**Background**
A joint purchasing office for mountain-rescue and wildfire services tenders for long-range camera aircraft. Its workshops build them from open-market parts and repair them in the field. It needs the bare frame kit of a quadcopter with 15-inch (381 mm) propellers, flown through its onboard camera (FPV). Motors, electronics, camera and battery are tendered separately.

**Goals**
- Each rotor lifts 40 N at full throttle; under that load its axis leans by no more than 1 degree.
- The frame carries a 3.5 kg battery, which presses on it with 100 N at 3 g.
- Neighbouring propeller tips stay at least 70 mm apart.
- The frame weighs 655 g or less. Where goals conflict, stiffness, repair and price come before mass.
- A broken arm can be changed with hand tools while the circuit boards stay in place, and one spare fits every corner.
- The boards can be reached without disturbing the arms.
- The antennas survive belly landings on open ground.

**Constraints**
- 600 kits a year, at an aim of €220 each ex works.
- Without motors, camera and antennas, the assembled frame fits a 600 x 600 x 60 mm transport tray.
- Motors: four M4 screws on a 25 or 30 mm circle; about 300 g with propeller; 3,000 to 8,000 rpm.
- Main board stack: 30.5 mm square, M3, up to 25 mm high. Video transmitter: 30.5 mm square, M3, or 20 mm square, M2. One accessory board: 25.5 mm square, M2.
- Camera: 19 mm wide, one M2 screw each side, tilted by hand.
- Three antennas on 6 mm stems, and a receiver of 15 x 5 mm section with a T-shaped wire antenna.
- Used outdoors in rain and dust.

The designer's answer:

## What thrust and battery ask

1. **Two load cases size the frame.** Each motor pulls up with 40 N at the end of a long arm, and the battery presses down with 100 N. The 1 degree limit on lean turns out to govern the arms, not strength.

## Where the rotors stand

2. **The diagonal between motors is 660 mm.** A 70 mm tip gap needs 381 + 70 = 451 mm between neighbours, or about 638 mm on the diagonal. At 660 mm the motors stand 462 mm apart across and 472 mm fore and aft, so the closest tips clear by 81 mm. The frame measures 542 x 532 mm over the arm tips and fits the tray. A longer diagonal would add bending.

## Arms that bend little and change quickly

3. **Four separate flat arms.**
   - A one-piece cross needs a 542 x 532 mm blank (0.29 m²) of thick sheet, against about 0.07 m² for four arm blanks of 370 x 50 mm. One broken arm would also scrap it.
   - A 20 mm tube with a 1 mm wall has a second moment of area of 2,700 mm⁴ in 60 mm² of section, against 1,110 mm⁴ in 208 mm² for the flat arm, so it is lighter. But each tube needs a motor mount and a root clamp, and must be squared to the rotor after a repair. Price and repair come before mass, so the flat arm wins.

4. **Each arm is 26 x 8 mm carbon-epoxy, with two thirds of the plies lengthwise (80 GPa).**
   - The free length from the hub's upper edge to the motor is 326 − 73.5 = 253 mm.
   - Lean is FL²/2EI = 40 × 253² / (2 × 80,000 × 1,109) = 0.0144 rad, or 0.83 degrees. The motor rises 2.4 mm.
   - A 6 mm arm would save about 126 g a kit and meet the mass limit, but would lean 2.0 degrees. A 7 mm arm gives 1.2 degrees.
   - Sheet with equal plies in all directions (45 GPa) would lean 1.5 degrees at 8 mm.
   - Stress at the bolt hole is at most 40 × 266 / (20.7 × 8² / 6) = 48 MPa.

5. **The roots are clamped between two plates.**
   - A 3 mm X-shaped clamp plate lies below; lobes of the 2.5 mm bottom plate lie above. One M5 bolt and two M3 screws pass through each root.
   - With the root bearing at its inner screw, thrust pushes the lobe's edge up with 40 × 304.5 / 51.6 = 236 N. The M5 bolt at 3.5 N m pulls about 3.5 / (0.2 × 0.005) = 3,500 N, so the joint stays closed.
   - That 236 N acts 13.5 mm beyond the bolt and puts up to a nominal 150 MPa into the lobe beside its hole, half of the 300 MPa or so that such sheet bears in bending. The hole's notch effect and fatigue have still to be worked out.

6. **One arm shape fits all four corners.** It is flat, with plain through holes, so two arms are turned over. The root is forked 6.2 mm wide round the 5.7 mm head of a board-stack screw. Once its bolt and two screws are out, the arm draws outward with the boards in place.

## A low body under a heavy battery

7. **Two long plates stand 30 mm apart on eight aluminium standoffs.** A 25 mm board stack on its 1.5 mm press nuts and 2 mm grommets has 1.5 mm left above it, and the frame is 51 mm high over its pads. Standoffs of 40 mm would make it 61 mm and miss the tray. The sides stay open for leads.

8. **The top plate is 2.5 mm thick.** The battery spreads 100 N over 133 mm of pad. Across the 75 mm between the middle standoffs that gives 0.53 N m, or 14 MPa on the 37 mm left beside the windows. The 3 mm pads lift the battery clear of the 1.65 mm screw heads.

9. **Boards and leads.** Four M3 x 30 screws, threaded to the head, rise through press nuts for the main stack. They take a board fastened up to 22.5 mm above the deck, which leaves 6 mm of a 25 mm stack for the lock nuts; M3 x 25 screws would stop at 17.5 mm, too low for the top board of some stacks. Their heads are reached through 6.5 mm holes in the clamp plate. The video transmitter and accessory board have their own hole squares behind and ahead. Motor leads run along the arms, whose edges are broken. The battery lead leaves through a 25 mm wide fork at the tail of the top plate.

## Nose and tail

10. **Two upright camera plates stand 25 mm apart inside.** A 19 mm camera fits between them on two 3 mm spacers and tilts on its side screws. The plates are held by tabs in slots, so they need no brackets or screws.

11. **The antennas sit in soft TPU behind the carbon, which would screen them.** Rigid holders would break in a belly landing. The lower piece holds the receiver and spreads its wire between two flexible prongs, which end about 0.4 mm above the ground. The upper piece fans three antennas 35 degrees apart. Both grip the tail standoffs with 5.2 mm bores on 5.5 mm posts, and the top plate pinches them down by 0.2 mm.

## Making 600 kits a year

- **Arms and plates:** routed from flat carbon-epoxy sheet. This needs no moulds, and a spare comes from the same file. Inside corners are rounded for the cutter.
- **Standoffs:** turned from 6061-T6 bar, tapped M3 at both ends and anodised black, which also insulates the aluminium from the carbon.
- **TPU pieces:** injection moulded, so the prongs have no layers to split. The prongs carry 0.5 degrees of draft, the receiver pocket and the mount's walls 1 degree. The holder's rings and the mount's sockets lie aslant to the mould opening and are bored afterwards in a jig.
- **Battery pads:** die-cut from self-adhesive rubber strip.
- **Bought:** low-head M5 x 22 bolts, plain-faced flange nuts, M3 button screws of 8, 14, 20 and 30 mm in stainless steel A2-70, stainless press nuts, and lock nuts. The 30 mm screws must be threaded to the head, as a plain neck would jam in the press nuts. Blackened screws and press nuts would be slightly cheaper, but resist rain poorly and need oil or replacement.

## Assembly

1. Press eight nuts into the bottom plate. Screw on the four end standoffs, then fit the stack screws and park their lock nuts at the tips.
2. Stand the M5 bolts on their heads. Lower on the clamp plate, the arms and then the bottom plate; the stack-screw heads enter the forks and set the arms' angle. Run on the flange nuts.
3. Turn the frame over. Drive the inner root screws, then slide in each middle standoff and drive its screw.
4. Check both diagonals. Tighten M3 to 0.6 N m and M5 to 3.5 N m, with medium thread locker.
5. Turn it upright. Fit the camera plates, antenna holder, antenna mount and top plate. The top screws get weak locker, so they let go first. Stick on the pads.

For board access, eight screws release the top plate.

## Check against the brief

The buyer's answer on mass holds up the release. The model below has the flat arms, not the tubes that a refusal would call for.

- **Lean, 1 degree:** to be tested. The arm alone gives 0.83 degrees; flex in the hub adds to it. The root, bending between its inner screw and the lobe's edge, adds up to 40 × 253 × 51.6 / (3 × 80,000 × 1,109) = 0.002 rad, or 0.11 degrees. The plates' share must be worked out too; if the total passes 1 degree, the arms or lobes must be thicker.
- **Battery, 100 N:** met, at 14 MPa in the top plate against about 300 MPa.
- **Tip gap, 70 mm:** met, 81 mm.
- **Mass, 655 g:** missed. The arms are 81 cm³ each, or about 500 g for four at 1.55 g/cm³, and the kit comes to about 750 g. This is the price of stiff flat arms. Arms widened to 30 mm against vibration (see the weak spots) would add about 50 g. Will the buyer accept 800 g? If not, tubes must replace them, at a higher price and with more work after a repair; they must be thinner than 20 mm, which would make the frame 51 + 12 = 63 mm high and miss the tray, and the lean and mass of that kit have still to be worked out.
- **Arm change and single spare:** met. The smooth middle standoff must be held while its lower screw is undone.
- **Board access:** met; the arms stay clamped.
- **Belly landing:** to be tested, with the grip of the soft pieces.
- **Tray:** met, 542 x 532 x 51 mm.
- **Motor, board, camera and antenna fits:** met. The motor slots span 25 to 33 mm circles, the hole squares are 30.5, 25.5 and 20 mm, the camera gets 25 − 2 × 3 = 19 mm, and soft 5.7 mm sockets grip the 6 mm stems.
- **Receiver fit:** to be tested. The pocket's draft narrows it to 15.6 x 5.1 mm with rounded corners, so a square-edged receiver presses into the soft walls.
- **Price:** not costed. Flat routed sheet, one arm shape and bought fasteners serve it, but quotes, moulds included, must be set against €220 before release.
- **Rain and dust:** open. The M5 bolts are nickel-plated steel, which rusts beside carbon once scratched, and the lock nuts' material isn't set. Both must be stainless.

Weak spots:

- With a 300 g motor an arm rings at √(16,500 / 0.3) / 2π = 37 Hz up and down. Sideways it is 26/8 times that, about 120 Hz or 7,200 rpm, inside the motors' range. A wider arm must lift this above 8,000 rpm, at more mass: 30 mm gives about 150 Hz, or 9,000 rpm, by the same sum. Propeller balance and vibration need a test.
- The inner root screws are M3 x 14 and end 14 − 13.5 = 0.5 mm above the deck, inside their press nuts. M3 x 16 screws would end 2.5 mm above it, 1 mm proud of the nuts, where their tips could short a low speed controller and start a fire. The shorter screws grip only 2 mm of the nuts' 3 mm of thread, which must be tested at 0.6 N m, in sheets at the thick end of their tolerance.
- The press nuts of these screws lie under the edges of a wide speed controller and could short it too. It must sit on grommets or spacers that leave 2 mm over them.

design.py (build123d, millimetres) builds the pieces and their assembly, and ends with product, the parts list, where each made piece names the folder of its shop programs. Its other words: bodies: what moves as one, the first standing still; joins: how the copies of a body hold; joints: a tree, each at 0 in the pose drawn; after: joints that move first; holds_by: the pair that keeps a setting, or hand, or load; order: each copy with the way it comes from, and how far; show: about six seconds of the product at work; comes_out: pulls right out; carries: the load of its use; yearly: how many are made in a year; spec: the ratings, loads, sizes and flows of such a product.

FILE: design.py
"""Frame kit for a 15-inch long-range FPV quadcopter, as it is sold, without motors, boards or battery.

The nose points to -x, and the origin lies on the floor under the middle of the arm clamp.
"""

import math

from build123d import *


# ---- Materials
# Arms and plates are released in carbon-epoxy sheet with matt 3K woven faces
ARM_SHEET = "carbon-epoxy sheet, T700, 3K faces, 2/3 of the plies along x, flexural modulus 80 GPa or more"
PLATE_SHEET = "carbon-epoxy sheet, T300, 3K faces, quasi-isotropic, flexural modulus 45 GPa or more"
LAMINATE = "phenolic laminate"
TPU = "TPU"
STANDOFF_ALLOY = "aluminium 6061-T6"

# ---- Layers, from the floor up
BUTTON_H = 1.65  # the frame stands on the heads of its clamp screws
CLAMP_T = 3
ARM_T = 8
PLATE_T = 2.5  # bottom, top and camera plates
STANDOFF_L = 30
CLAMP_Z = BUTTON_H
ARM_Z = CLAMP_Z + CLAMP_T
BOTTOM_Z = ARM_Z + ARM_T
DECK_Z = BOTTOM_Z + PLATE_T
TOP_Z = DECK_Z + STANDOFF_L
ROOF_Z = TOP_Z + PLATE_T

# ---- Threads, holes and corners
M3, M3_PITCH = 3, 0.5
M5, M5_PITCH = 5, 0.8
M2_CLEAR, M3_CLEAR, M4_CLEAR, M5_CLEAR = 2.2, 3.2, 4.3, 5.3
PRESS_NUT_HOLE = 4.25  # a KFS2-M3 broaching nut wants 4.22 to 4.3
ACCESS_D = 6.5  # passes the head of a stack screw
PLATE_CORNER_R = 1.25
OPENING_CORNER_R = 1.1
ARM_OUTSIDE_R, ARM_INSIDE_R = 0.8, 1.8
LEAD_IN = 0.4  # on tabs, their slots, sleeves and sockets

# ---- Plan: points and outlines are given for the right side, +y
WHEELBASE = 660
ARM_ANGLE = 45
ARM_START = 5  # where an arm's centre line crosses the body's
ARM_W = 26
FLARE_AT = 56  # along the arm: arm and plates widen from here to the waist
BOLT_AT = 60
ARM_COS, ARM_SIN = math.cos(math.radians(ARM_ANGLE)), math.sin(math.radians(ARM_ANGLE))
MOTOR_AT = math.sqrt((WHEELBASE / 2) ** 2 - (ARM_START * ARM_SIN) ** 2) - ARM_START * ARM_COS
WAIST = (2.5, 34)  # between the two arms of one side
CROTCH = (29.5, 4.5)  # between the two arms of one end
NOSE_POST, MIDDLE_POST, TAIL_POST = (-111.5, 20.5), (37.5, 22.5), (145, 19)
WAIST_SCREW = (10, 26)
STACK_PITCH = 30.5  # the 30.5 x 30.5 M3 board standard
FRONT_PITCH = 25.5  # the 25.5 x 25.5 M2 board standard
SMALL_PITCH = 20  # the 20 x 20 M2 board standard
FRONT_BAY_X, REAR_BAY_X = -73.5, 93

# ---- Arm: the motor pad is measured from the motor's axis
ROOT_GAP = 0.3  # between the mitres of neighbouring roots
FORK_W = 6.2  # the root is forked round the head of a stack screw, so that an arm draws out with the boards in place
EDGE_BREAK = 0.3  # round both faces, for hands and motor leads
ROOT_STEP = (33, 36)  # the root narrows to the shank between these
MOTOR_PAD = [(-21, ARM_W / 2), (-14.5, 19), (-10.5, 19.5), (-7.5, 22.5), (7.5, 22.5), (10, 20), (18.5, 18.5), (22, 19.5), (34, 14.5), (36, 10), (43, 7)]
SHAFT_HOLE_D = 9
MOTOR_SLOT_CIRCLES = (25, 33)  # takes the standard 4 x M4 motor patterns on 25 and 30 mm circles
TIP_HOLE_D, TIP_HOLE_AT = 5, 36

# ---- Clamp plate
CLAMP_LOBE_END, CLAMP_LOBE_CHAMFER = 79.5, 5

# ---- Bottom plate
LOBE_END, LOBE_HOLLOW, LOBE_FLAT = 73.5, 2, 13
BOTTOM_SIDE = 22  # where the lobes leave the long plate
BOTTOM_NOSE = [
    (-117, 5.5), (-125, 11), (-125, 20.5), (-114, 26), (-109, 26), (-101, 19),
    (-95, 19), (-92, 21), (-88.5, 21), (-86, 18.5), (-60.5, 18.5), (-58.5, 20.5),
]
BOTTOM_TAIL = [(77, BOTTOM_SIDE), (80, 18.5), (105, 18.5), (110, 24), (148, 24), (150.5, 21.5), (150.5, 10), (146.5, 6)]
BOTTOM_NOSE_SLOT = [(-46.5, 2), (-48.5, 6), (-85.5, 6), (-89, 8.5), (-91, 6.5), (-86.5, 2)]
BOTTOM_TAIL_SLOT = [(76, 2.5), (101, 2.5), (104, 5), (101, 7.5), (81, 7.5)]

# ---- Top plate
FORK_X, FINGER_END, FINGER_INSIDE, FINGER_OUTSIDE = 121, 150, 12.5, 23.5
TOP_OUTLINE = [
    (-114.5, 5), (-118, 10), (-118, 21), (-115, 24.5), (-109, 25), (-104, 20), (-94.5, 20), (-92.5, 21), (-89, 21), (-87, 20),
    (-68, 20), (-61, 27.5), (-24.5, 27.5), (-22.5, 26), (7, 26), (9, 27.5), (41, 27.5), (46, 22), (78, 22), (81, 18.5), (104, 18.5),
    (109, FINGER_OUTSIDE), (FINGER_END, FINGER_OUTSIDE), (FINGER_END, FINGER_INSIDE), (FORK_X, FINGER_INSIDE),
]
TOP_NOSE_SLOT = [(-70.5, 2), (-73.5, 6), (-90.5, 6), (-93.5, 7.5), (-95.5, 5.5), (-91.5, 2)]
TOP_WINDOW = [(54, 7), (56.5, 4.5), (78, 4.5), (80.5, 7), (75.5, 13.5), (67.5, 13.5)]  # the last of three pairs
TOP_WINDOW_PAIRS, TOP_WINDOW_PITCH = 3, 51
LEAD_HOLE = [(88, 0), (92, -5), (103.5, -5), (107.5, 0), (103.5, 5), (92, 5)]
FINGER_HOLE_D, FINGER_HOLE_X = 4.5, 127.5

# ---- Camera plate: points are x and the height above the bottom plate
CAMERA_W, CAMERA_SPACER = 19, 3  # the 19 mm micro camera standard: its M2 screws pass a washer, the front slot and a stock 3 mm spacer each side
CAMERA_PLATE_Y = CAMERA_W / 2 + CAMERA_SPACER + PLATE_T / 2
LOWER_TAB, UPPER_TAB = (-121, -108), (-106, -96.5)
TAB_H, TAB_PLAY = 2.4, 0.05  # the play is a side
CAMERA_PINCH = 0.05  # the shoulders stand so much higher than the standoffs, and the long plates clamp them
CAMERA_H = STANDOFF_L + CAMERA_PINCH
SLOT_RELIEF_D = 2
TAB_RELIEF_R = 1.25  # lets the shoulders seat
CAMERA_FRONT = [(-119, CAMERA_H), (-130.5, 27.5), (-135.5, 13), (-130, 8), (-128.5, 5.5), (-125, 0)]  # the plate stands on a shoulder at each end of its tab
CAMERA_BACK = [(-103, 0), (-102.5, 15), (-101, 21), (-97, 25.5), (-92, 27), (-92, CAMERA_H)]
CAMERA_WINDOW, CAMERA_WINDOW_R = [(-126.5, 10), (-121.5, 8.5), (-115, 17), (-119.5, 22.5), (-126.5, 22.5)], 3
CAMERA_SLOTS = [((-130, 14.5), 6.5, 4), ((-110.5, 19.5), 9, 5)]  # centre, height, width
CAMERA_HOLES, CAMERA_HOLE_D = [(-127, 25), (-116.5, 8.5), (-122.5, 5.5)], 3

# ---- Standoff
STANDOFF_D, STANDOFF_CHAMFER = 5.5, 0.2
THREAD_LEAD_IN, THREAD_DEPTH = 0.2, 8
CORE_D, DRILL_DEPTH, DRILL_ANGLE = M3 - M3_PITCH, 10.5, 140

# ---- Battery pad
PAD_L, PAD_W, PAD_T, PAD_R = 66.5, 28, 3, 0.5
PAD_SEAM_X, PAD_SEAM = 5, 0.2

# ---- Soft tail pieces: heights are above the bottom plate
SLEEVE_D, SLEEVE_SQUEEZE = 9, 0.3  # a sleeve stretches over its standoff and grips it
SLEEVE_BORE = STANDOFF_D - SLEEVE_SQUEEZE
TAIL_WALL, EDGE_R = 2.6, 1
DRAFT, PRONG_DRAFT = 1, 0.5

HOLDER_H = 6.4
BAR_FRONT, BAR_BACK, BAR_FRONT_W, BAR_BACK_W = 147.5, 159.5, 24, 36
PRONG_Y, PRONG_T, PRONG_DEPTH, PRONG_L, PRONG_ANGLE, PRONG_R = 15, 5, 7.5, 26.5, 37, 1.5
EYE_FROM_TIP, EYE = 3.5, (4.5, 3)  # takes the wire of a T antenna
POCKET_W, POCKET_H, POCKET_WALL, POCKET_CORNER_R = 16, 5.5, 2, 3  # takes the receiver, and slopes with the prongs
POCKET_DROP, POCKET_FRONT, POCKET_BACK = 6.7, -6, 5.5  # across and along the prongs, from their upper root edge

MOUNT_FRONT, MOUNT_BACK, MOUNT_SIDE = TAIL_POST[0] - SLEEVE_D / 2, 160, TAIL_POST[1] + SLEEVE_D / 2
MOUNT_TOP, MOUNT_CHAMFER, MOUNT_BROW_R, MOUNT_CORNER_R = 31.6, 0.8, 4, 2
FINGER_PLAY, FINGER_PINCH = 0.3, 0.2  # beside and under the top plate's fingers
RECESS_FLARE = 30  # leads the fingers in
SLEEVE_FOOT, SKIRT_FRONT = 15, 150.5
NECK = [(MOUNT_BACK, 16.5), (164.5, 15.5)]
TOWER_FRONT, TOWER_BACK = (166, 12), (178, 10.5)
TOWER_FOOT, TOWER_HEEL = -4.4, 171.5
TOWER_ROOF = [(TOWER_BACK[0], 20.5), (165, 25.5)]
PARTING_Z = TOWER_ROOF[0][1]  # the mount is drafted both ways from here
TOWER_ARCH_W, TOWER_ARCH_H = 15, 2.5
CEILING = [(TOWER_BACK[0], 15.5), (164, 21.5), (158, STANDOFF_L - TAIL_WALL)]  # of the hollow inside
SOCKET_D, SOCKET_L, SOCKET_DEPTH = 10.5, 12, 14
STEM_D, STEM_SQUEEZE = 6, 0.3  # a socket grips a 6 mm antenna stem along its whole bore, and stretches over a 6.35 SMA barrel
SOCKET_BORE = STEM_D - STEM_SQUEEZE
FAN_CENTRE, FAN_R, FAN_TILT, FAN_SPREAD = (165, 9), 23.5, 35, 35
FAN_WEB_T, FAN_WEB_SET_BACK = 7, 1

# ---- Bought fasteners
BUTTON_D, BUTTON_RIM, BUTTON_TOP_D, BUTTON_KEY, BUTTON_SOCKET = 5.7, 0.3, 2.8, 2, 1.1  # ISO 7380 M3
STACK_SCREW_L = 30  # bought threaded to the head, as a plain neck would jam in the press nut
PLATE_SCREW_L, WAIST_SCREW_L, POST_SCREW_L = 8, 14, 20  # a waist screw ends inside its press nut, where it can't touch the speed controller
TIP_CHAMFER = 0.7  # of a pitch
BOLT_L, BOLT_HEAD_D, BOLT_HEAD_H, BOLT_HEAD_R, BOLT_KEY = 22, 11.5, 1.5, 0.5, 3
BOLT_SOCKET, BOLT_NECK = BOLT_HEAD_H, 2 * M5_PITCH  # the socket ends in the head, and the thread short of it
FLANGE_D, FLANGE_RIM, FLANGE_H, FLANGE_NUT_AF, FLANGE_NUT_FACE, FLANGE_NUT_H = 11.8, 1, 1.8, 8, 7.8, 5  # DIN 6923 M5, with a plain face that spares the laminate
NUT_CHAMFER_ANGLE = 30
PRESS_NUT_D, PRESS_NUT_H, PRESS_NUT_SHANK = 5.56, 1.5, 1.5  # KFS2-M3; the 4.68 knurl of its shank is drawn at the size of the hole
LOCK_NUT_AF, LOCK_NUT_HEX, LOCK_NUT_H, LOCK_NUT_COLLAR = 5.5, 2.4, 4, (5.2, 4.4)  # ISO 10511 M3
LOCK_NUT_Z = BOTTOM_Z + STACK_SCREW_L - 2 * M3_PITCH - LOCK_NUT_H  # parked at the tip until the boards go in

STANDING = (Align.CENTER, Align.CENTER, Align.MIN)
HANGING = (Align.CENTER, Align.CENTER, Align.MAX)


def on_arm(along, across=0):
    """The plan point of a place on the rear right arm; across is positive toward the waist."""
    return (ARM_START + along * ARM_COS - across * ARM_SIN, along * ARM_SIN + across * ARM_COS)


def in_arm(point):
    """The reverse: a plan point as along and across that arm."""
    x, y = point[0] - ARM_START, point[1]
    return (x * ARM_COS + y * ARM_SIN, y * ARM_COS - x * ARM_SIN)


def pair(point):
    """Left and right."""
    return [(point[0], -point[1]), point]


def four(point):
    """Front left, front right, rear left, rear right."""
    return pair((-point[0], point[1])) + pair(point)


def fore(points):
    """The same run of an outline on the nose side."""
    return [(-x, y) for x, y in reversed(points)]


def left(points):
    """The same run of an outline on the left side."""
    return [(x, -y) for x, y in reversed(points)]


def anticlockwise(points):
    area = sum(a[0] * b[1] - a[1] * b[0] for a, b in zip(points, points[1:] + points[:1]))
    return points if area > 0 else points[::-1]


def rounded(points, radius, inside_radius=None):
    """A polygon with every corner rounded; its inside corners may have a radius of their own."""
    points = anticlockwise(points)
    corners = zip(points[-1:] + points, points, points[1:] + points[:1])
    inside = [(b[0] - a[0]) * (c[1] - b[1]) < (b[1] - a[1]) * (c[0] - b[0]) for a, b, c in corners]
    with BuildSketch(mode=Mode.PRIVATE) as sketch:
        with BuildLine():
            FilletPolyline(*points, radius=[(inside_radius or radius) if hollow else radius for hollow in inside], close=True)
        make_face()
    return sketch.sketch


def tab_slots(tab):
    """The slots for one tab of each camera plate, relieved at the corners."""
    length, width = tab[1] - tab[0] + 2 * TAB_PLAY, PLATE_T + 2 * TAB_PLAY
    with BuildSketch(mode=Mode.PRIVATE) as sketch:
        with Locations(*pair((sum(tab) / 2, CAMERA_PLATE_Y))):
            Rectangle(length, width)
            with GridLocations(length - SLOT_RELIEF_D, 0, 2, 1):
                SlotCenterToCenter(width, SLOT_RELIEF_D, rotation=90)
    return sketch.sketch


def drafted(sketch, plane, amount, angle=DRAFT):
    """A sketch on that plane, extruded so far with walls that lean in by the angle."""
    neutral = plane if amount > 0 else -plane
    with BuildPart(mode=Mode.PRIVATE) as block:
        extrude(sketch, amount=abs(amount), dir=neutral.z_dir)
        draft(block.faces() - block.faces().filter_by(plane), neutral, angle)
    return block.part


def slot_lead_ins(tab, face):
    """What a 90 degree cutter takes from the mouths of those slots; face points into the plate."""
    width = PLATE_T + 2 * TAB_PLAY
    with BuildPart(mode=Mode.PRIVATE) as lead_ins:
        with BuildSketch(face), Locations(*pair((sum(tab) / 2, CAMERA_PLATE_Y))):
            SlotOverall(tab[1] - tab[0] + 2 * (TAB_PLAY + LEAD_IN), width + 2 * LEAD_IN)
        extrude(amount=2 * LEAD_IN, taper=45)
    return lead_ins.part


BOLT = on_arm(BOLT_AT)
FLARE = on_arm(FLARE_AT, ARM_W / 2)
STACK = (STACK_PITCH / 2, STACK_PITCH / 2)
END_POSTS = pair(NOSE_POST) + pair(TAIL_POST)
POSTS = four(MIDDLE_POST) + END_POSTS
PRONG_ROOT = Plane(Pos(BAR_BACK, 0, HOLDER_H) * Rot(Y=90 + PRONG_ANGLE))  # z runs along the prongs, x down across them
PARTING = Plane.XY.offset(PARTING_Z)
FAN = Plane(Pos(FAN_CENTRE[0], 0, FAN_CENTRE[1]) * Rot(Y=FAN_TILT))
MOUTHS = [Plane(FAN.location * Rot(X=spread)).offset(FAN_R) for spread in (-FAN_SPREAD, 0, FAN_SPREAD)]


def make_arm():
    """Along x. The front right and rear left arms are the same piece turned over."""
    seam, tine = ROOT_GAP / 2, FORK_W / 2 / ARM_SIN
    fork = [(seam + tine, seam), (STACK[0] + tine, STACK[1]), (STACK[0], STACK[1] + tine), (seam, seam + tine)]
    root = [in_arm(p) for p in (CROTCH, (CROTCH[0], seam), *fork, (seam, WAIST[1]), WAIST, FLARE)]
    pad = [(MOTOR_AT + x, y) for x, y in MOTOR_PAD]
    step = [(ROOT_STEP[1], -ARM_W / 2), (ROOT_STEP[0], root[0][1])]
    inner, outer = MOTOR_SLOT_CIRCLES
    with BuildPart() as arm:
        with BuildSketch():
            add(rounded(root + pad + left(pad) + step, ARM_OUTSIDE_R, ARM_INSIDE_R))
            with Locations((MOTOR_AT, 0)), PolarLocations((inner + outer) / 4, 4, start_angle=45):
                SlotCenterToCenter((outer - inner) / 2, M4_CLEAR, mode=Mode.SUBTRACT)
        extrude(amount=ARM_T)
        chamfer([edge for face in arm.faces().filter_by(Axis.Z) for edge in face.outer_wire().edges()], EDGE_BREAK)
        with Locations((MOTOR_AT, 0)):
            Hole(SHAFT_HOLE_D / 2)
        with Locations((MOTOR_AT + TIP_HOLE_AT, 0)):
            Hole(TIP_HOLE_D / 2)
        with Locations((BOLT_AT, 0)):
            Hole(M5_CLEAR / 2)
        with Locations(in_arm(MIDDLE_POST), in_arm(WAIST_SCREW)):
            Hole(M3_CLEAR / 2)
    return arm.part


def make_clamp_plate():
    """The X under the arm roots."""
    side, end, cut = ARM_W / 2, CLAMP_LOBE_END, CLAMP_LOBE_CHAMFER
    lobe = [WAIST, FLARE, on_arm(end - cut, side), on_arm(end, side - cut), on_arm(end, cut - side), on_arm(end - cut, -side), CROTCH]
    half = fore(lobe) + lobe
    with BuildPart() as plate:
        with BuildSketch():
            add(rounded(half + left(half), PLATE_CORNER_R))
        extrude(amount=CLAMP_T)
        with Locations(*four(BOLT)):
            Hole(M5_CLEAR / 2)
        with Locations(*four(MIDDLE_POST), *four(WAIST_SCREW)):
            Hole(M3_CLEAR / 2)
        with Locations(*four(STACK)):
            Hole(ACCESS_D / 2)
    return plate.part


def make_bottom_plate():
    """The long deck, with a lobe over each arm root."""
    side, hollow = ARM_W / 2, LOBE_END - LOBE_HOLLOW
    lobe_start = (BOTTOM_SIDE + side * ARM_COS) / ARM_SIN
    lobe = [WAIST, FLARE, on_arm(LOBE_END, side), on_arm(hollow, LOBE_FLAT / 2), on_arm(hollow, -LOBE_FLAT / 2), on_arm(LOBE_END, -side), on_arm(lobe_start, -side)]
    half = BOTTOM_NOSE + fore(lobe) + lobe + BOTTOM_TAIL
    with BuildPart() as plate:
        with BuildSketch():
            add(rounded(half + left(half), PLATE_CORNER_R))
            for slot in (BOTTOM_NOSE_SLOT, left(BOTTOM_NOSE_SLOT), BOTTOM_TAIL_SLOT, left(BOTTOM_TAIL_SLOT)):
                add(rounded(slot, OPENING_CORNER_R), mode=Mode.SUBTRACT)
            add(tab_slots(LOWER_TAB), mode=Mode.SUBTRACT)
        extrude(amount=PLATE_T)
        add(slot_lead_ins(LOWER_TAB, -Plane.XY.offset(PLATE_T)), mode=Mode.SUBTRACT)
        with Locations(*four(BOLT)):
            Hole(M5_CLEAR / 2)
        with Locations(*POSTS):
            Hole(M3_CLEAR / 2)
        with Locations(*four(STACK), *four(WAIST_SCREW)):
            Hole(PRESS_NUT_HOLE / 2)
        for x, pitch, d in ((FRONT_BAY_X, FRONT_PITCH, M2_CLEAR), (REAR_BAY_X, SMALL_PITCH, M2_CLEAR), (REAR_BAY_X, STACK_PITCH, M3_CLEAR)):
            with Locations((x, 0)), GridLocations(pitch, pitch, 2, 2):
                Hole(d / 2)
    return plate.part


def make_top_plate():
    """Carries the battery; its lead leaves through the fork at the tail."""
    with BuildPart() as plate:
        with BuildSketch():
            add(rounded(TOP_OUTLINE + left(TOP_OUTLINE), PLATE_CORNER_R))
            for opening in (TOP_NOSE_SLOT, left(TOP_NOSE_SLOT), LEAD_HOLE):
                add(rounded(opening, OPENING_CORNER_R), mode=Mode.SUBTRACT)
            for window in (rounded(TOP_WINDOW, OPENING_CORNER_R), rounded(left(TOP_WINDOW), OPENING_CORNER_R)):
                with GridLocations(TOP_WINDOW_PITCH, 0, TOP_WINDOW_PAIRS, 1, align=Align.MAX):
                    add(window, mode=Mode.SUBTRACT)
            add(tab_slots(UPPER_TAB), mode=Mode.SUBTRACT)
        extrude(amount=PLATE_T)
        add(slot_lead_ins(UPPER_TAB, Plane.XY), mode=Mode.SUBTRACT)
        with Locations(*POSTS):
            Hole(M3_CLEAR / 2)
        with Locations(*pair((FINGER_HOLE_X, TAIL_POST[1]))):
            Hole(FINGER_HOLE_D / 2)
    return plate.part


def make_camera_plate():
    """Lying flat; x is measured from the nose standoffs, y up from the bottom plate."""
    low, high = -TAB_H, CAMERA_H + TAB_H
    lower_tab = [(LOWER_TAB[0], 0), (LOWER_TAB[0], low), (LOWER_TAB[1], low), (LOWER_TAB[1], 0)]
    upper_tab = [(UPPER_TAB[1], CAMERA_H), (UPPER_TAB[1], high), (UPPER_TAB[0], high), (UPPER_TAB[0], CAMERA_H)]
    with BuildPart() as plate:
        with BuildSketch(Plane((-NOSE_POST[0], 0, 0))) as side:
            Polygon(*CAMERA_FRONT, *lower_tab, *CAMERA_BACK, *upper_tab, align=None)
            fillet(side.vertices().filter_by(lambda v: 0 < round(v.Y) < STANDOFF_L), PLATE_CORNER_R)
            chamfer(side.vertices().group_by(Axis.Y)[0] + side.vertices().group_by(Axis.Y)[-1], LEAD_IN)
            for tab, height in ((LOWER_TAB, 0), (UPPER_TAB, CAMERA_H)):
                with Locations((tab[0] - TAB_RELIEF_R, height), (tab[1] + TAB_RELIEF_R, height)):
                    Circle(TAB_RELIEF_R, mode=Mode.SUBTRACT)
            add(rounded(CAMERA_WINDOW, CAMERA_WINDOW_R), mode=Mode.SUBTRACT)
            for centre, height, width in CAMERA_SLOTS:
                with Locations(centre):
                    SlotOverall(height, width, rotation=90, mode=Mode.SUBTRACT)
            with Locations(*CAMERA_HOLES):
                Circle(CAMERA_HOLE_D / 2, mode=Mode.SUBTRACT)
        extrude(amount=PLATE_T)
    return plate.part


def make_standoff():
    """Tapped M3 at both ends."""
    point = CORE_D / 2 / math.tan(math.radians(DRILL_ANGLE / 2))
    bore = [
        (0, 0), (M3 / 2 + THREAD_LEAD_IN, 0), (M3 / 2, THREAD_LEAD_IN), (M3 / 2, THREAD_DEPTH),
        (CORE_D / 2, THREAD_DEPTH), (CORE_D / 2, DRILL_DEPTH), (0, DRILL_DEPTH + point),
    ]
    with BuildPart() as standoff:
        Cylinder(STANDOFF_D / 2, STANDOFF_L, align=STANDING)
        chamfer(standoff.edges().filter_by(GeomType.CIRCLE), STANDOFF_CHAMFER)
        with BuildSketch(Plane.XZ):
            Polygon(*bore, align=None)
            Polygon(*[(r, STANDOFF_L - z) for r, z in reversed(bore)], align=None)
        revolve(axis=Axis.Z, mode=Mode.SUBTRACT)
    return standoff.part


def make_battery_pad():
    with BuildPart() as pad:
        with BuildSketch():
            RectangleRounded(PAD_L, PAD_W, PAD_R)
        extrude(amount=PAD_T)
    return pad.part


def holder_moulding():
    """The antenna holder before its rings are bored."""
    post_x, post_y = TAIL_POST
    bar = [(BAR_FRONT, BAR_FRONT_W / 2), (post_x, post_y - SLEEVE_D / 2), TAIL_POST, (post_x + SLEEVE_D / 2, post_y), (BAR_BACK, BAR_BACK_W / 2)]
    inlet, outlet = PRONG_ROOT.offset(POCKET_FRONT), PRONG_ROOT.offset(POCKET_BACK)
    with BuildPart() as holder:
        # Prongs with their eyes
        with BuildSketch(PRONG_ROOT, mode=Mode.PRIVATE) as root, Locations((PRONG_DEPTH / 2, PRONG_Y)):
            Rectangle(PRONG_DEPTH, PRONG_T)
        add(drafted(root.sketch, PRONG_ROOT, PRONG_L, PRONG_DRAFT))
        fillet(holder.edges().filter_by(Axis.Y).sort_by(Axis.X)[-2:], PRONG_R)
        mirror(about=Plane.XZ)
        with BuildSketch(Plane.XZ), Locations(Location((BAR_BACK, HOLDER_H), -PRONG_ANGLE)), Locations((PRONG_L - EYE_FROM_TIP, -PRONG_DEPTH / 2)):
            SlotOverall(*EYE, rotation=90)
        extrude(amount=MOUNT_SIDE, both=True, mode=Mode.SUBTRACT)
        # Rings and bar
        with BuildSketch():
            Polygon(*anticlockwise(bar + left(bar)), align=None)
            with Locations(*pair(TAIL_POST)):
                Circle(SLEEVE_D / 2)
        extrude(amount=HOLDER_H)
        # Receiver pocket, open at both ends
        with BuildSketch(inlet, mode=Mode.PRIVATE) as outside, Locations((POCKET_DROP, 0)):
            RectangleRounded(POCKET_H + 2 * POCKET_WALL, POCKET_W + 2 * POCKET_WALL, POCKET_CORNER_R)
        add(drafted(outside.sketch, inlet, POCKET_BACK - POCKET_FRONT))
        with BuildSketch(outlet, mode=Mode.PRIVATE) as inside, Locations((POCKET_DROP, 0)):
            RectangleRounded(POCKET_H, POCKET_W, EDGE_R)
        add(drafted(inside.sketch, outlet, -PRONG_L), mode=Mode.SUBTRACT)
    return holder.part


def make_antenna_holder():
    """Holds the receiver and its T antenna; the soft prongs fold aside in a landing. In the frame's plan, with z = 0 on the bottom plate."""
    with BuildPart() as holder:
        add(holder_moulding())
        with Locations(Rot(X=180)), Locations(*pair(TAIL_POST)):
            CounterSinkHole(SLEEVE_BORE / 2, SLEEVE_BORE / 2 + LEAD_IN, counter_sink_angle=90)
    return holder.part


def mount_room():
    """The hollow for the antenna leads, open below and toward the rear bay."""
    wall, between_sleeves = TAIL_WALL, TAIL_POST[1] - SLEEVE_D / 2
    plan = [
        (MOUNT_FRONT + wall, between_sleeves), (SKIRT_FRONT, between_sleeves), (SKIRT_FRONT, MOUNT_SIDE - wall), (MOUNT_BACK - wall, MOUNT_SIDE - wall),
        (MOUNT_BACK - wall, NECK[0][1] - wall), (NECK[1][0] - wall, NECK[1][1] - wall),
        (TOWER_FRONT[0] - wall, TOWER_FRONT[1] - wall), (TOWER_BACK[0] - wall, TOWER_BACK[1] - wall),
    ]
    with BuildPart(mode=Mode.PRIVATE) as room:
        with BuildSketch(PARTING, mode=Mode.PRIVATE) as waist:
            Polygon(*anticlockwise(plan + left(plan)), align=None)
            fillet(waist.vertices().filter_by(lambda v: not math.isclose(v.X, SKIRT_FRONT)), EDGE_R)
        add(drafted(waist.sketch, PARTING, MOUNT_TOP - PARTING_Z))
        add(drafted(waist.sketch, PARTING, TOWER_FOOT - PARTING_Z, -DRAFT))
        with BuildSketch(Plane.XZ):
            Polygon((MOUNT_FRONT, TOWER_FOOT), (TOWER_BACK[0], TOWER_FOOT), *CEILING, (MOUNT_FRONT, CEILING[-1][1]), align=None)
        extrude(amount=MOUNT_SIDE, both=True, mode=Mode.INTERSECT)
    return room.part


def mount_moulding():
    """The antenna mount before its sockets are bored."""
    plan = [(MOUNT_FRONT, MOUNT_SIDE), (MOUNT_BACK, MOUNT_SIDE), *NECK, TOWER_FRONT, TOWER_BACK]
    over_prong = (TOWER_FRONT[0], HOLDER_H - (TOWER_FRONT[0] - MOUNT_BACK) * math.tan(math.radians(PRONG_ANGLE)))
    skirt_foot = (SKIRT_FRONT + (SLEEVE_FOOT - HOLDER_H) * math.tan(math.radians(DRAFT)), HOLDER_H)
    side_view = [
        (MOUNT_FRONT, SLEEVE_FOOT), (SKIRT_FRONT, SLEEVE_FOOT), skirt_foot, (MOUNT_BACK, HOLDER_H), over_prong,
        (TOWER_HEEL, TOWER_FOOT), (TOWER_BACK[0], TOWER_FOOT), *TOWER_ROOF, (MOUNT_BACK, MOUNT_TOP), (MOUNT_FRONT, MOUNT_TOP),
    ]
    recess_w = MOUNT_SIDE - FINGER_INSIDE + FINGER_PLAY
    floor, lean = Plane.XY.offset(STANDOFF_L + FINGER_PINCH), math.tan(math.radians(DRAFT))
    with BuildPart() as mount:
        # Head, neck and tower
        with BuildSketch(PARTING, mode=Mode.PRIVATE) as waist:
            Polygon(*anticlockwise(plan + left(plan)), align=None)
            fillet(waist.vertices().group_by(Axis.X)[0], SLEEVE_D / 2)
            fillet(waist.vertices().filter_by(lambda v: v.X >= MOUNT_BACK), MOUNT_CORNER_R)
        add(drafted(waist.sketch, PARTING, MOUNT_TOP - PARTING_Z))
        chamfer(mount.edges().group_by(Axis.Z)[-1], MOUNT_CHAMFER)
        add(drafted(waist.sketch, PARTING, TOWER_FOOT - PARTING_Z))
        with BuildSketch(Plane.XZ) as side:
            Polygon(*side_view, align=None)
            fillet(side.vertices().group_by(Axis.Y)[-1].sort_by(Axis.X)[-1], MOUNT_BROW_R)
        extrude(amount=2 * MOUNT_SIDE, both=True, mode=Mode.INTERSECT)
        # Recesses for the top plate's fingers, which press on their floors
        with BuildSketch(floor, mode=Mode.PRIVATE) as recess, Locations((FINGER_END + FINGER_PLAY, 0)):
            RectangleRounded(2 * SLEEVE_D, 2 * recess_w, PLATE_CORNER_R, align=(Align.MAX, Align.CENTER))
        with Locations(*pair((0, MOUNT_SIDE))):
            add(drafted(recess.sketch, floor, PLATE_T, -RECESS_FLARE), mode=Mode.SUBTRACT)
        # Sockets, and the web that ties them together
        with Locations(*MOUTHS):
            Cone(SOCKET_D / 2 + SOCKET_L * lean, SOCKET_D / 2, SOCKET_L, align=HANGING)
        with BuildSketch(Plane(MOUTHS[0].origin, x_dir=FAN.x_dir, z_dir=MOUTHS[0].y_dir)):
            half = [(FAN_WEB_T / 2, FAN_WEB_SET_BACK), (FAN_WEB_T / 2 + SOCKET_L * lean, SOCKET_L)]
            Polygon(*half, *fore(half), align=None)
        revolve(axis=Axis(FAN.origin, FAN.x_dir), revolution_arc=2 * FAN_SPREAD)
        # Room for the leads, and their way out
        add(mount_room(), mode=Mode.SUBTRACT)
        with BuildSketch(Plane.YZ.offset(TOWER_BACK[0])), Locations((0, TOWER_FOOT)):
            Ellipse(TOWER_ARCH_W / 2, TOWER_ARCH_H)
        extrude(amount=-2 * TAIL_WALL, mode=Mode.SUBTRACT)
        # The sleeves grip, so their bores have no draft
        with Locations(Pos(Z=SLEEVE_FOOT) * Rot(X=180)), Locations(*pair(TAIL_POST)):
            CounterSinkHole(SLEEVE_BORE / 2, SLEEVE_BORE / 2 + LEAD_IN, counter_sink_angle=90)
    return mount.part


def make_antenna_mount():
    """Holds three antennas in a fan, and stands on the antenna holder. In the frame's plan, with z = 0 on the bottom plate."""
    with BuildPart() as mount:
        add(mount_moulding())
        with Locations(*MOUTHS):
            CounterSinkHole(SOCKET_BORE / 2, SOCKET_BORE / 2 + LEAD_IN, depth=SOCKET_DEPTH, counter_sink_angle=90)
    return mount.part


def make_button_screw(length):
    rim, crown = (BUTTON_D / 2, BUTTON_RIM), (BUTTON_TOP_D / 2, BUTTON_H)
    with BuildPart() as screw:
        with BuildSketch(Plane.XZ):
            with BuildLine():
                Polyline(crown, (0, BUTTON_H), (0, -length), (M3 / 2, -length), (M3 / 2, 0), (BUTTON_D / 2, 0), rim)
                RadiusArc(rim, crown, -BUTTON_D / 2)
            make_face()
        revolve(axis=Axis.Z)
        chamfer(screw.edges().sort_by(Axis.Z)[0], TIP_CHAMFER * M3_PITCH)
        with BuildSketch(Plane.XY.offset(BUTTON_H)):
            RegularPolygon(BUTTON_KEY / 2, 6, major_radius=False)
        extrude(amount=-BUTTON_SOCKET, mode=Mode.SUBTRACT)
    return screw.part


def make_arm_bolt():
    with BuildPart() as bolt:
        Cylinder(BOLT_HEAD_D / 2, BOLT_HEAD_H, align=STANDING)
        fillet(bolt.edges().sort_by(Axis.Z)[-1], BOLT_HEAD_R)
        Cylinder(M5 / 2, BOLT_L, align=HANGING)
        chamfer(bolt.edges().sort_by(Axis.Z)[0], TIP_CHAMFER * M5_PITCH)
        with BuildSketch(Plane.XY.offset(BOLT_HEAD_H)):
            RegularPolygon(BOLT_KEY / 2, 6, major_radius=False)
        extrude(amount=-BOLT_SOCKET, mode=Mode.SUBTRACT)
    return bolt.part


def make_flange_nut():
    face = FLANGE_NUT_FACE / 2
    with BuildPart() as nut:
        with BuildSketch():
            RegularPolygon(FLANGE_NUT_AF / 2, 6, major_radius=False)
        extrude(amount=FLANGE_NUT_H)
        Cone(face + FLANGE_NUT_H / math.tan(math.radians(NUT_CHAMFER_ANGLE)), face, FLANGE_NUT_H, align=STANDING, mode=Mode.INTERSECT)
        with BuildSketch(Plane.XZ):
            Polygon((0, 0), (FLANGE_D / 2, 0), (FLANGE_D / 2, FLANGE_RIM), (face, FLANGE_H), (0, FLANGE_H), align=None)
        revolve(axis=Axis.Z)
        Hole(M5 / 2)
    return nut.part


def make_press_nut():
    with BuildPart() as nut:
        Cylinder(PRESS_NUT_D / 2, PRESS_NUT_H, align=STANDING)
        Cylinder(PRESS_NUT_HOLE / 2, PRESS_NUT_SHANK, align=HANGING)
        Hole(M3 / 2)
    return nut.part


def make_lock_nut():
    with BuildPart() as nut:
        with BuildSketch():
            RegularPolygon(LOCK_NUT_AF / 2, 6, major_radius=False)
        extrude(amount=LOCK_NUT_HEX)
        with Locations((0, 0, LOCK_NUT_HEX)):
            Cone(LOCK_NUT_COLLAR[0] / 2, LOCK_NUT_COLLAR[1] / 2, LOCK_NUT_H - LOCK_NUT_HEX, align=STANDING)
        Hole(M3 / 2)
    return nut.part


def from_below(point, z):
    return Location((*point, z), (180, 0, 0))

if __name__ == "__main__":
    arm, camera_plate, standoff, battery_pad = make_arm(), make_camera_plate(), make_standoff(), make_battery_pad()
    plate_screw, waist_screw, post_screw, stack_screw = map(make_button_screw, (PLATE_SCREW_L, WAIST_SCREW_L, POST_SCREW_L, STACK_SCREW_L))
    arm_bolt, flange_nut, press_nut, lock_nut = make_arm_bolt(), make_flange_nut(), make_press_nut(), make_lock_nut()
    rear_right = Location((ARM_START, 0, -ARM_T / 2), (0, 0, ARM_ANGLE))
    arm_places = [Pos(Z=ARM_Z + ARM_T / 2) * turn * rear_right for turn in (Rot(Z=180), Rot(Y=180), Rot(X=180), Rot())]
    assembly = Compound(children=[
        Location((0, 0, CLAMP_Z)) * make_clamp_plate(),  # Clamp plate-1
        *[place * arm for place in arm_places],  # Arm
        Location((0, 0, BOTTOM_Z)) * make_bottom_plate(),  # Bottom plate-1
        Location((0, 0, TOP_Z)) * make_top_plate(),  # Top plate-1
        *[Location((x, y + PLATE_T / 2, DECK_Z - CAMERA_PINCH / 2), (90, 0, 0)) * camera_plate for x, y in pair((NOSE_POST[0], CAMERA_PLATE_Y))],  # Camera plate
        *[Location((*p, DECK_Z)) * standoff for p in POSTS],  # Standoff
        Location((0, 0, DECK_Z)) * make_antenna_holder(),  # Antenna holder-1
        Location((0, 0, DECK_Z)) * make_antenna_mount(),  # Antenna mount-1
        *[Location((PAD_SEAM_X + way * (PAD_L + PAD_SEAM) / 2, 0, ROOF_Z)) * battery_pad for way in (-1, 1)],  # Battery pad
        *[from_below(p, CLAMP_Z) * arm_bolt for p in four(BOLT)],  # Arm bolt
        *[Location((*p, DECK_Z), (0, 0, ARM_ANGLE)) * flange_nut for p in four(BOLT)],  # Flange nut
        *[Location((*p, DECK_Z)) * press_nut for p in four(WAIST_SCREW) + four(STACK)],  # Press nut
        *[from_below(p, CLAMP_Z) * waist_screw for p in four(WAIST_SCREW)],  # Waist screw
        *[from_below(p, CLAMP_Z) * post_screw for p in four(MIDDLE_POST)],  # Post screw
        *[from_below(p, BOTTOM_Z) * stack_screw for p in four(STACK)],  # Stack screw
        *[Location((*p, LOCK_NUT_Z)) * lock_nut for p in four(STACK)],  # Stack nut
        *[from_below(p, BOTTOM_Z) * plate_screw for p in END_POSTS],  # Bottom screw
        *[Location((*p, ROOF_Z)) * plate_screw for p in POSTS],  # Top screw
    ])


def copies(name, count):
    return [f"{name}-{n + 1}" for n in range(count)]


def thread(male, d, pitch, start, end):
    return {"male": male, "d": d, "pitch": pitch, "from": [0, 0, start], "to": [0, 0, end]}


def top_screws_at(height):
    """The turn, in degrees, that raises each top screw so far."""
    return dict.fromkeys(TOP_SCREWS, 360 * height / M3_PITCH)


def screwed_posts(places, screw, length):
    """Steps of the order: each standoff slides in under the upturned deck, and is held while its screw is driven."""
    steps = []
    for place, copy in zip(places, copies(screw, len(places))):
        steps.append({"put": [STANDOFFS[POSTS.index(place)]], "from": [0, math.copysign(1, place[1]), 0], "travel": 50})
        steps.append({"put": [copy], "from": DOWN, "travel": length + 5})
    return steps


UP, DOWN = [0, 0, 1], [0, 0, -1]
ARMS, PADS, PRESS_NUTS, TOP_SCREWS = copies("Arm", 4), copies("Battery pad", 2), copies("Press nut", 8), copies("Top screw", 8)
STANDOFFS, TAIL_PIECES = copies("Standoff", 8), ["Antenna holder-1", "Antenna mount-1"]
CARBON = {"material": LAMINATE, "stock": PLATE_SHEET, "finish": "#3a3b3a plastic"}
SOFT = {"material": TPU, "finish": "#1c1c1c plastic"}
STAINLESS = {"finish": "stainless steel"}  # the M3 screws are bought in A2-70
THRUST_N = 40  # estimated for one 4218 motor on a 15-inch propeller at full throttle
BATTERY_N = 100
UNDONE, LIFT = 6, 50  # how far the top screws rise to clear their threads, and how far the top plate is then lifted

product = {
    "name": "15-inch FPV quadcopter frame",
    "yearly": 600,
    "pieces": {
        "Arm": {"folder": "arm", **CARBON, "stock": ARM_SHEET},
        "Clamp plate": {"folder": "clamp_plate", **CARBON},
        "Bottom plate": {"folder": "bottom_plate", **CARBON},
        "Top plate": {"folder": "top_plate", **CARBON},
        "Camera plate": {"folder": "camera_plate", **CARBON},
        "Standoff": {"folder": "standoff", "material": STANDOFF_ALLOY, "finish": "black anodised",
                     "threads": [thread(False, M3, M3_PITCH, 0, THREAD_DEPTH), thread(False, M3, M3_PITCH, STANDOFF_L, STANDOFF_L - THREAD_DEPTH)]},
        "Antenna holder": {"folder": "antenna_holder", **SOFT},
        "Antenna mount": {"folder": "antenna_mount", **SOFT},
        "Battery pad": {"folder": "battery_pad", "material": "rubber", "finish": "black rubber"},
        "Arm bolt": {"bought": f"ultra-low wafer head socket screw M5x{BOLT_L}, class 10.9, nickel plated", "material": "bolt steel 23MnB4", "finish": "nickel",
                     "threads": [thread(True, M5, M5_PITCH, -BOLT_NECK, -BOLT_L)]},
        "Flange nut": {"bought": "plain flange nut DIN 6923 M5, A2-70", "material": "stainless steel 304", "finish": "stainless steel",
                       "threads": [thread(False, M5, M5_PITCH, 0, FLANGE_NUT_H)]},
        "Press nut": {"bought": "knurled broaching nut KFS2-M3, stainless", "material": "stainless steel 304", **STAINLESS,
                      "threads": [thread(False, M3, M3_PITCH, -PRESS_NUT_SHANK, PRESS_NUT_H)]},
        "Waist screw": {"bought": f"ISO7380 M3x{WAIST_SCREW_L}", **STAINLESS},
        "Post screw": {"bought": f"ISO7380 M3x{POST_SCREW_L}", **STAINLESS},
        "Stack screw": {"bought": f"ISO7380 M3x{STACK_SCREW_L}", **STAINLESS},
        "Stack nut": {"bought": "ISO10511 M3"},
        "Bottom screw": {"bought": f"ISO7380 M3x{PLATE_SCREW_L}", **STAINLESS},
        "Top screw": {"bought": f"ISO7380 M3x{PLATE_SCREW_L}", **STAINLESS},
    },
    # Screwed down, the top plate is part of the frame and stiffens it; it is a body of its own only so that it can come off
    "bodies": {"frame": ["Clamp plate-1"], "top plate": ["Top plate-1", *PADS], **{screw: [screw] for screw in TOP_SCREWS}},
    "joins": [
        *[[nut, "Bottom plate-1", "press"] for nut in PRESS_NUTS],
        *[[piece, standoff, "press"] for piece in TAIL_PIECES for standoff in STANDOFFS[-2:]],
        *[[pad, "Top plate-1", "glue"] for pad in PADS],
    ],
    # The kit has no axes, drives or cables: the buyer adds them. What moves is the top plate, which is unscrewed to reach the board stack.
    "joints": [
        {"name": "top plate", "type": "slide", "on": "frame", "moves": "top plate", "at": [0, 0, TOP_Z], "axis": UP, "range": [0, LIFT],
         "comes_out": True, "holds_by": "hand", "after": top_screws_at(UNDONE + LIFT)},
        *[{"name": screw, "type": "screw", "on": "frame", "moves": screw, "at": [*post, ROOF_Z], "axis": UP, "pitch": M3_PITCH,
           "range": [0, top_screws_at(UNDONE + LIFT)[screw]], "comes_out": True} for screw, post in zip(TOP_SCREWS, POSTS)],
    ],
    # M3 screws take 0.6 N m from the key, while the other hand only steadies the standoff; M5 nuts take 3.5 N m, with a key in the bolt.
    # The M5 nuts and all screws from below take medium thread locker; the top screws take weak locker, so that they let go first.
    "order": [
        # The deck is built upside down on its end standoffs
        {"group": "deck", "steps": [
            {"put": ["Bottom plate-1"]},
            {"put": PRESS_NUTS, "from": UP, "travel": 10},
            *screwed_posts(END_POSTS, "Bottom screw", PLATE_SCREW_L),
            {"put": copies("Stack screw", 4), "from": DOWN, "travel": STACK_SCREW_L + 5},
            {"put": copies("Stack nut", 4), "from": UP, "travel": 10},
        ]},
        # The bolts stand on their flat heads and pilot the hub. Each arm rests its tip on the bench, and the head of a stack screw clocks its fork
        {"put": copies("Arm bolt", 4)},
        {"put": ["Clamp plate-1"], "from": UP, "travel": 25},
        *[{"put": [arm], "from": UP, "travel": 25} for arm in ARMS],
        {"put": ["@deck"], "from": UP, "travel": 20},
        {"put": copies("Flange nut", 4), "from": UP, "travel": 15},
        # Turned onto its end standoffs, the frame takes these screws from above, each straight into its thread; then the nuts are tightened
        {"put": copies("Waist screw", 4), "from": DOWN, "travel": 20},
        *screwed_posts(four(MIDDLE_POST), "Post screw", POST_SCREW_L),
        # Upright again
        {"put": copies("Camera plate", 2), "from": UP, "travel": 35},
        {"put": ["Antenna holder-1"], "from": UP, "travel": 50},
        {"put": ["Antenna mount-1"], "from": UP, "travel": 40},
        {"put": ["Top plate-1"], "from": UP, "travel": 15},
        {"put": TOP_SCREWS, "from": UP, "travel": 15},
        *[{"put": [pad], "from": UP, "travel": 10} for pad in PADS],
    ],
    "show": [
        {"move": top_screws_at(UNDONE), "seconds": 1.2},
        {"move": {"top plate": LIFT, **top_screws_at(UNDONE + LIFT)}, "seconds": 1.8},
        {"move": {"top plate": 0, **top_screws_at(UNDONE)}, "seconds": 1.8},
        {"move": top_screws_at(0), "seconds": 1.2},
    ],
    "carries": [{"on": PADS, "newtons": BATTERY_N}],
    "spec": {
        "grams": 655,
        "mates": [["Bottom plate-1", f"holes {STACK_PITCH}"], ["Bottom plate-1", f"holes {SMALL_PITCH}"]],
        "loads": [{"on": arm, "newtons": THRUST_N, "way": UP, "at": [*motor, BOTTOM_Z]} for arm, motor in zip(ARMS, four(on_arm(MOTOR_AT)))],
    },
}
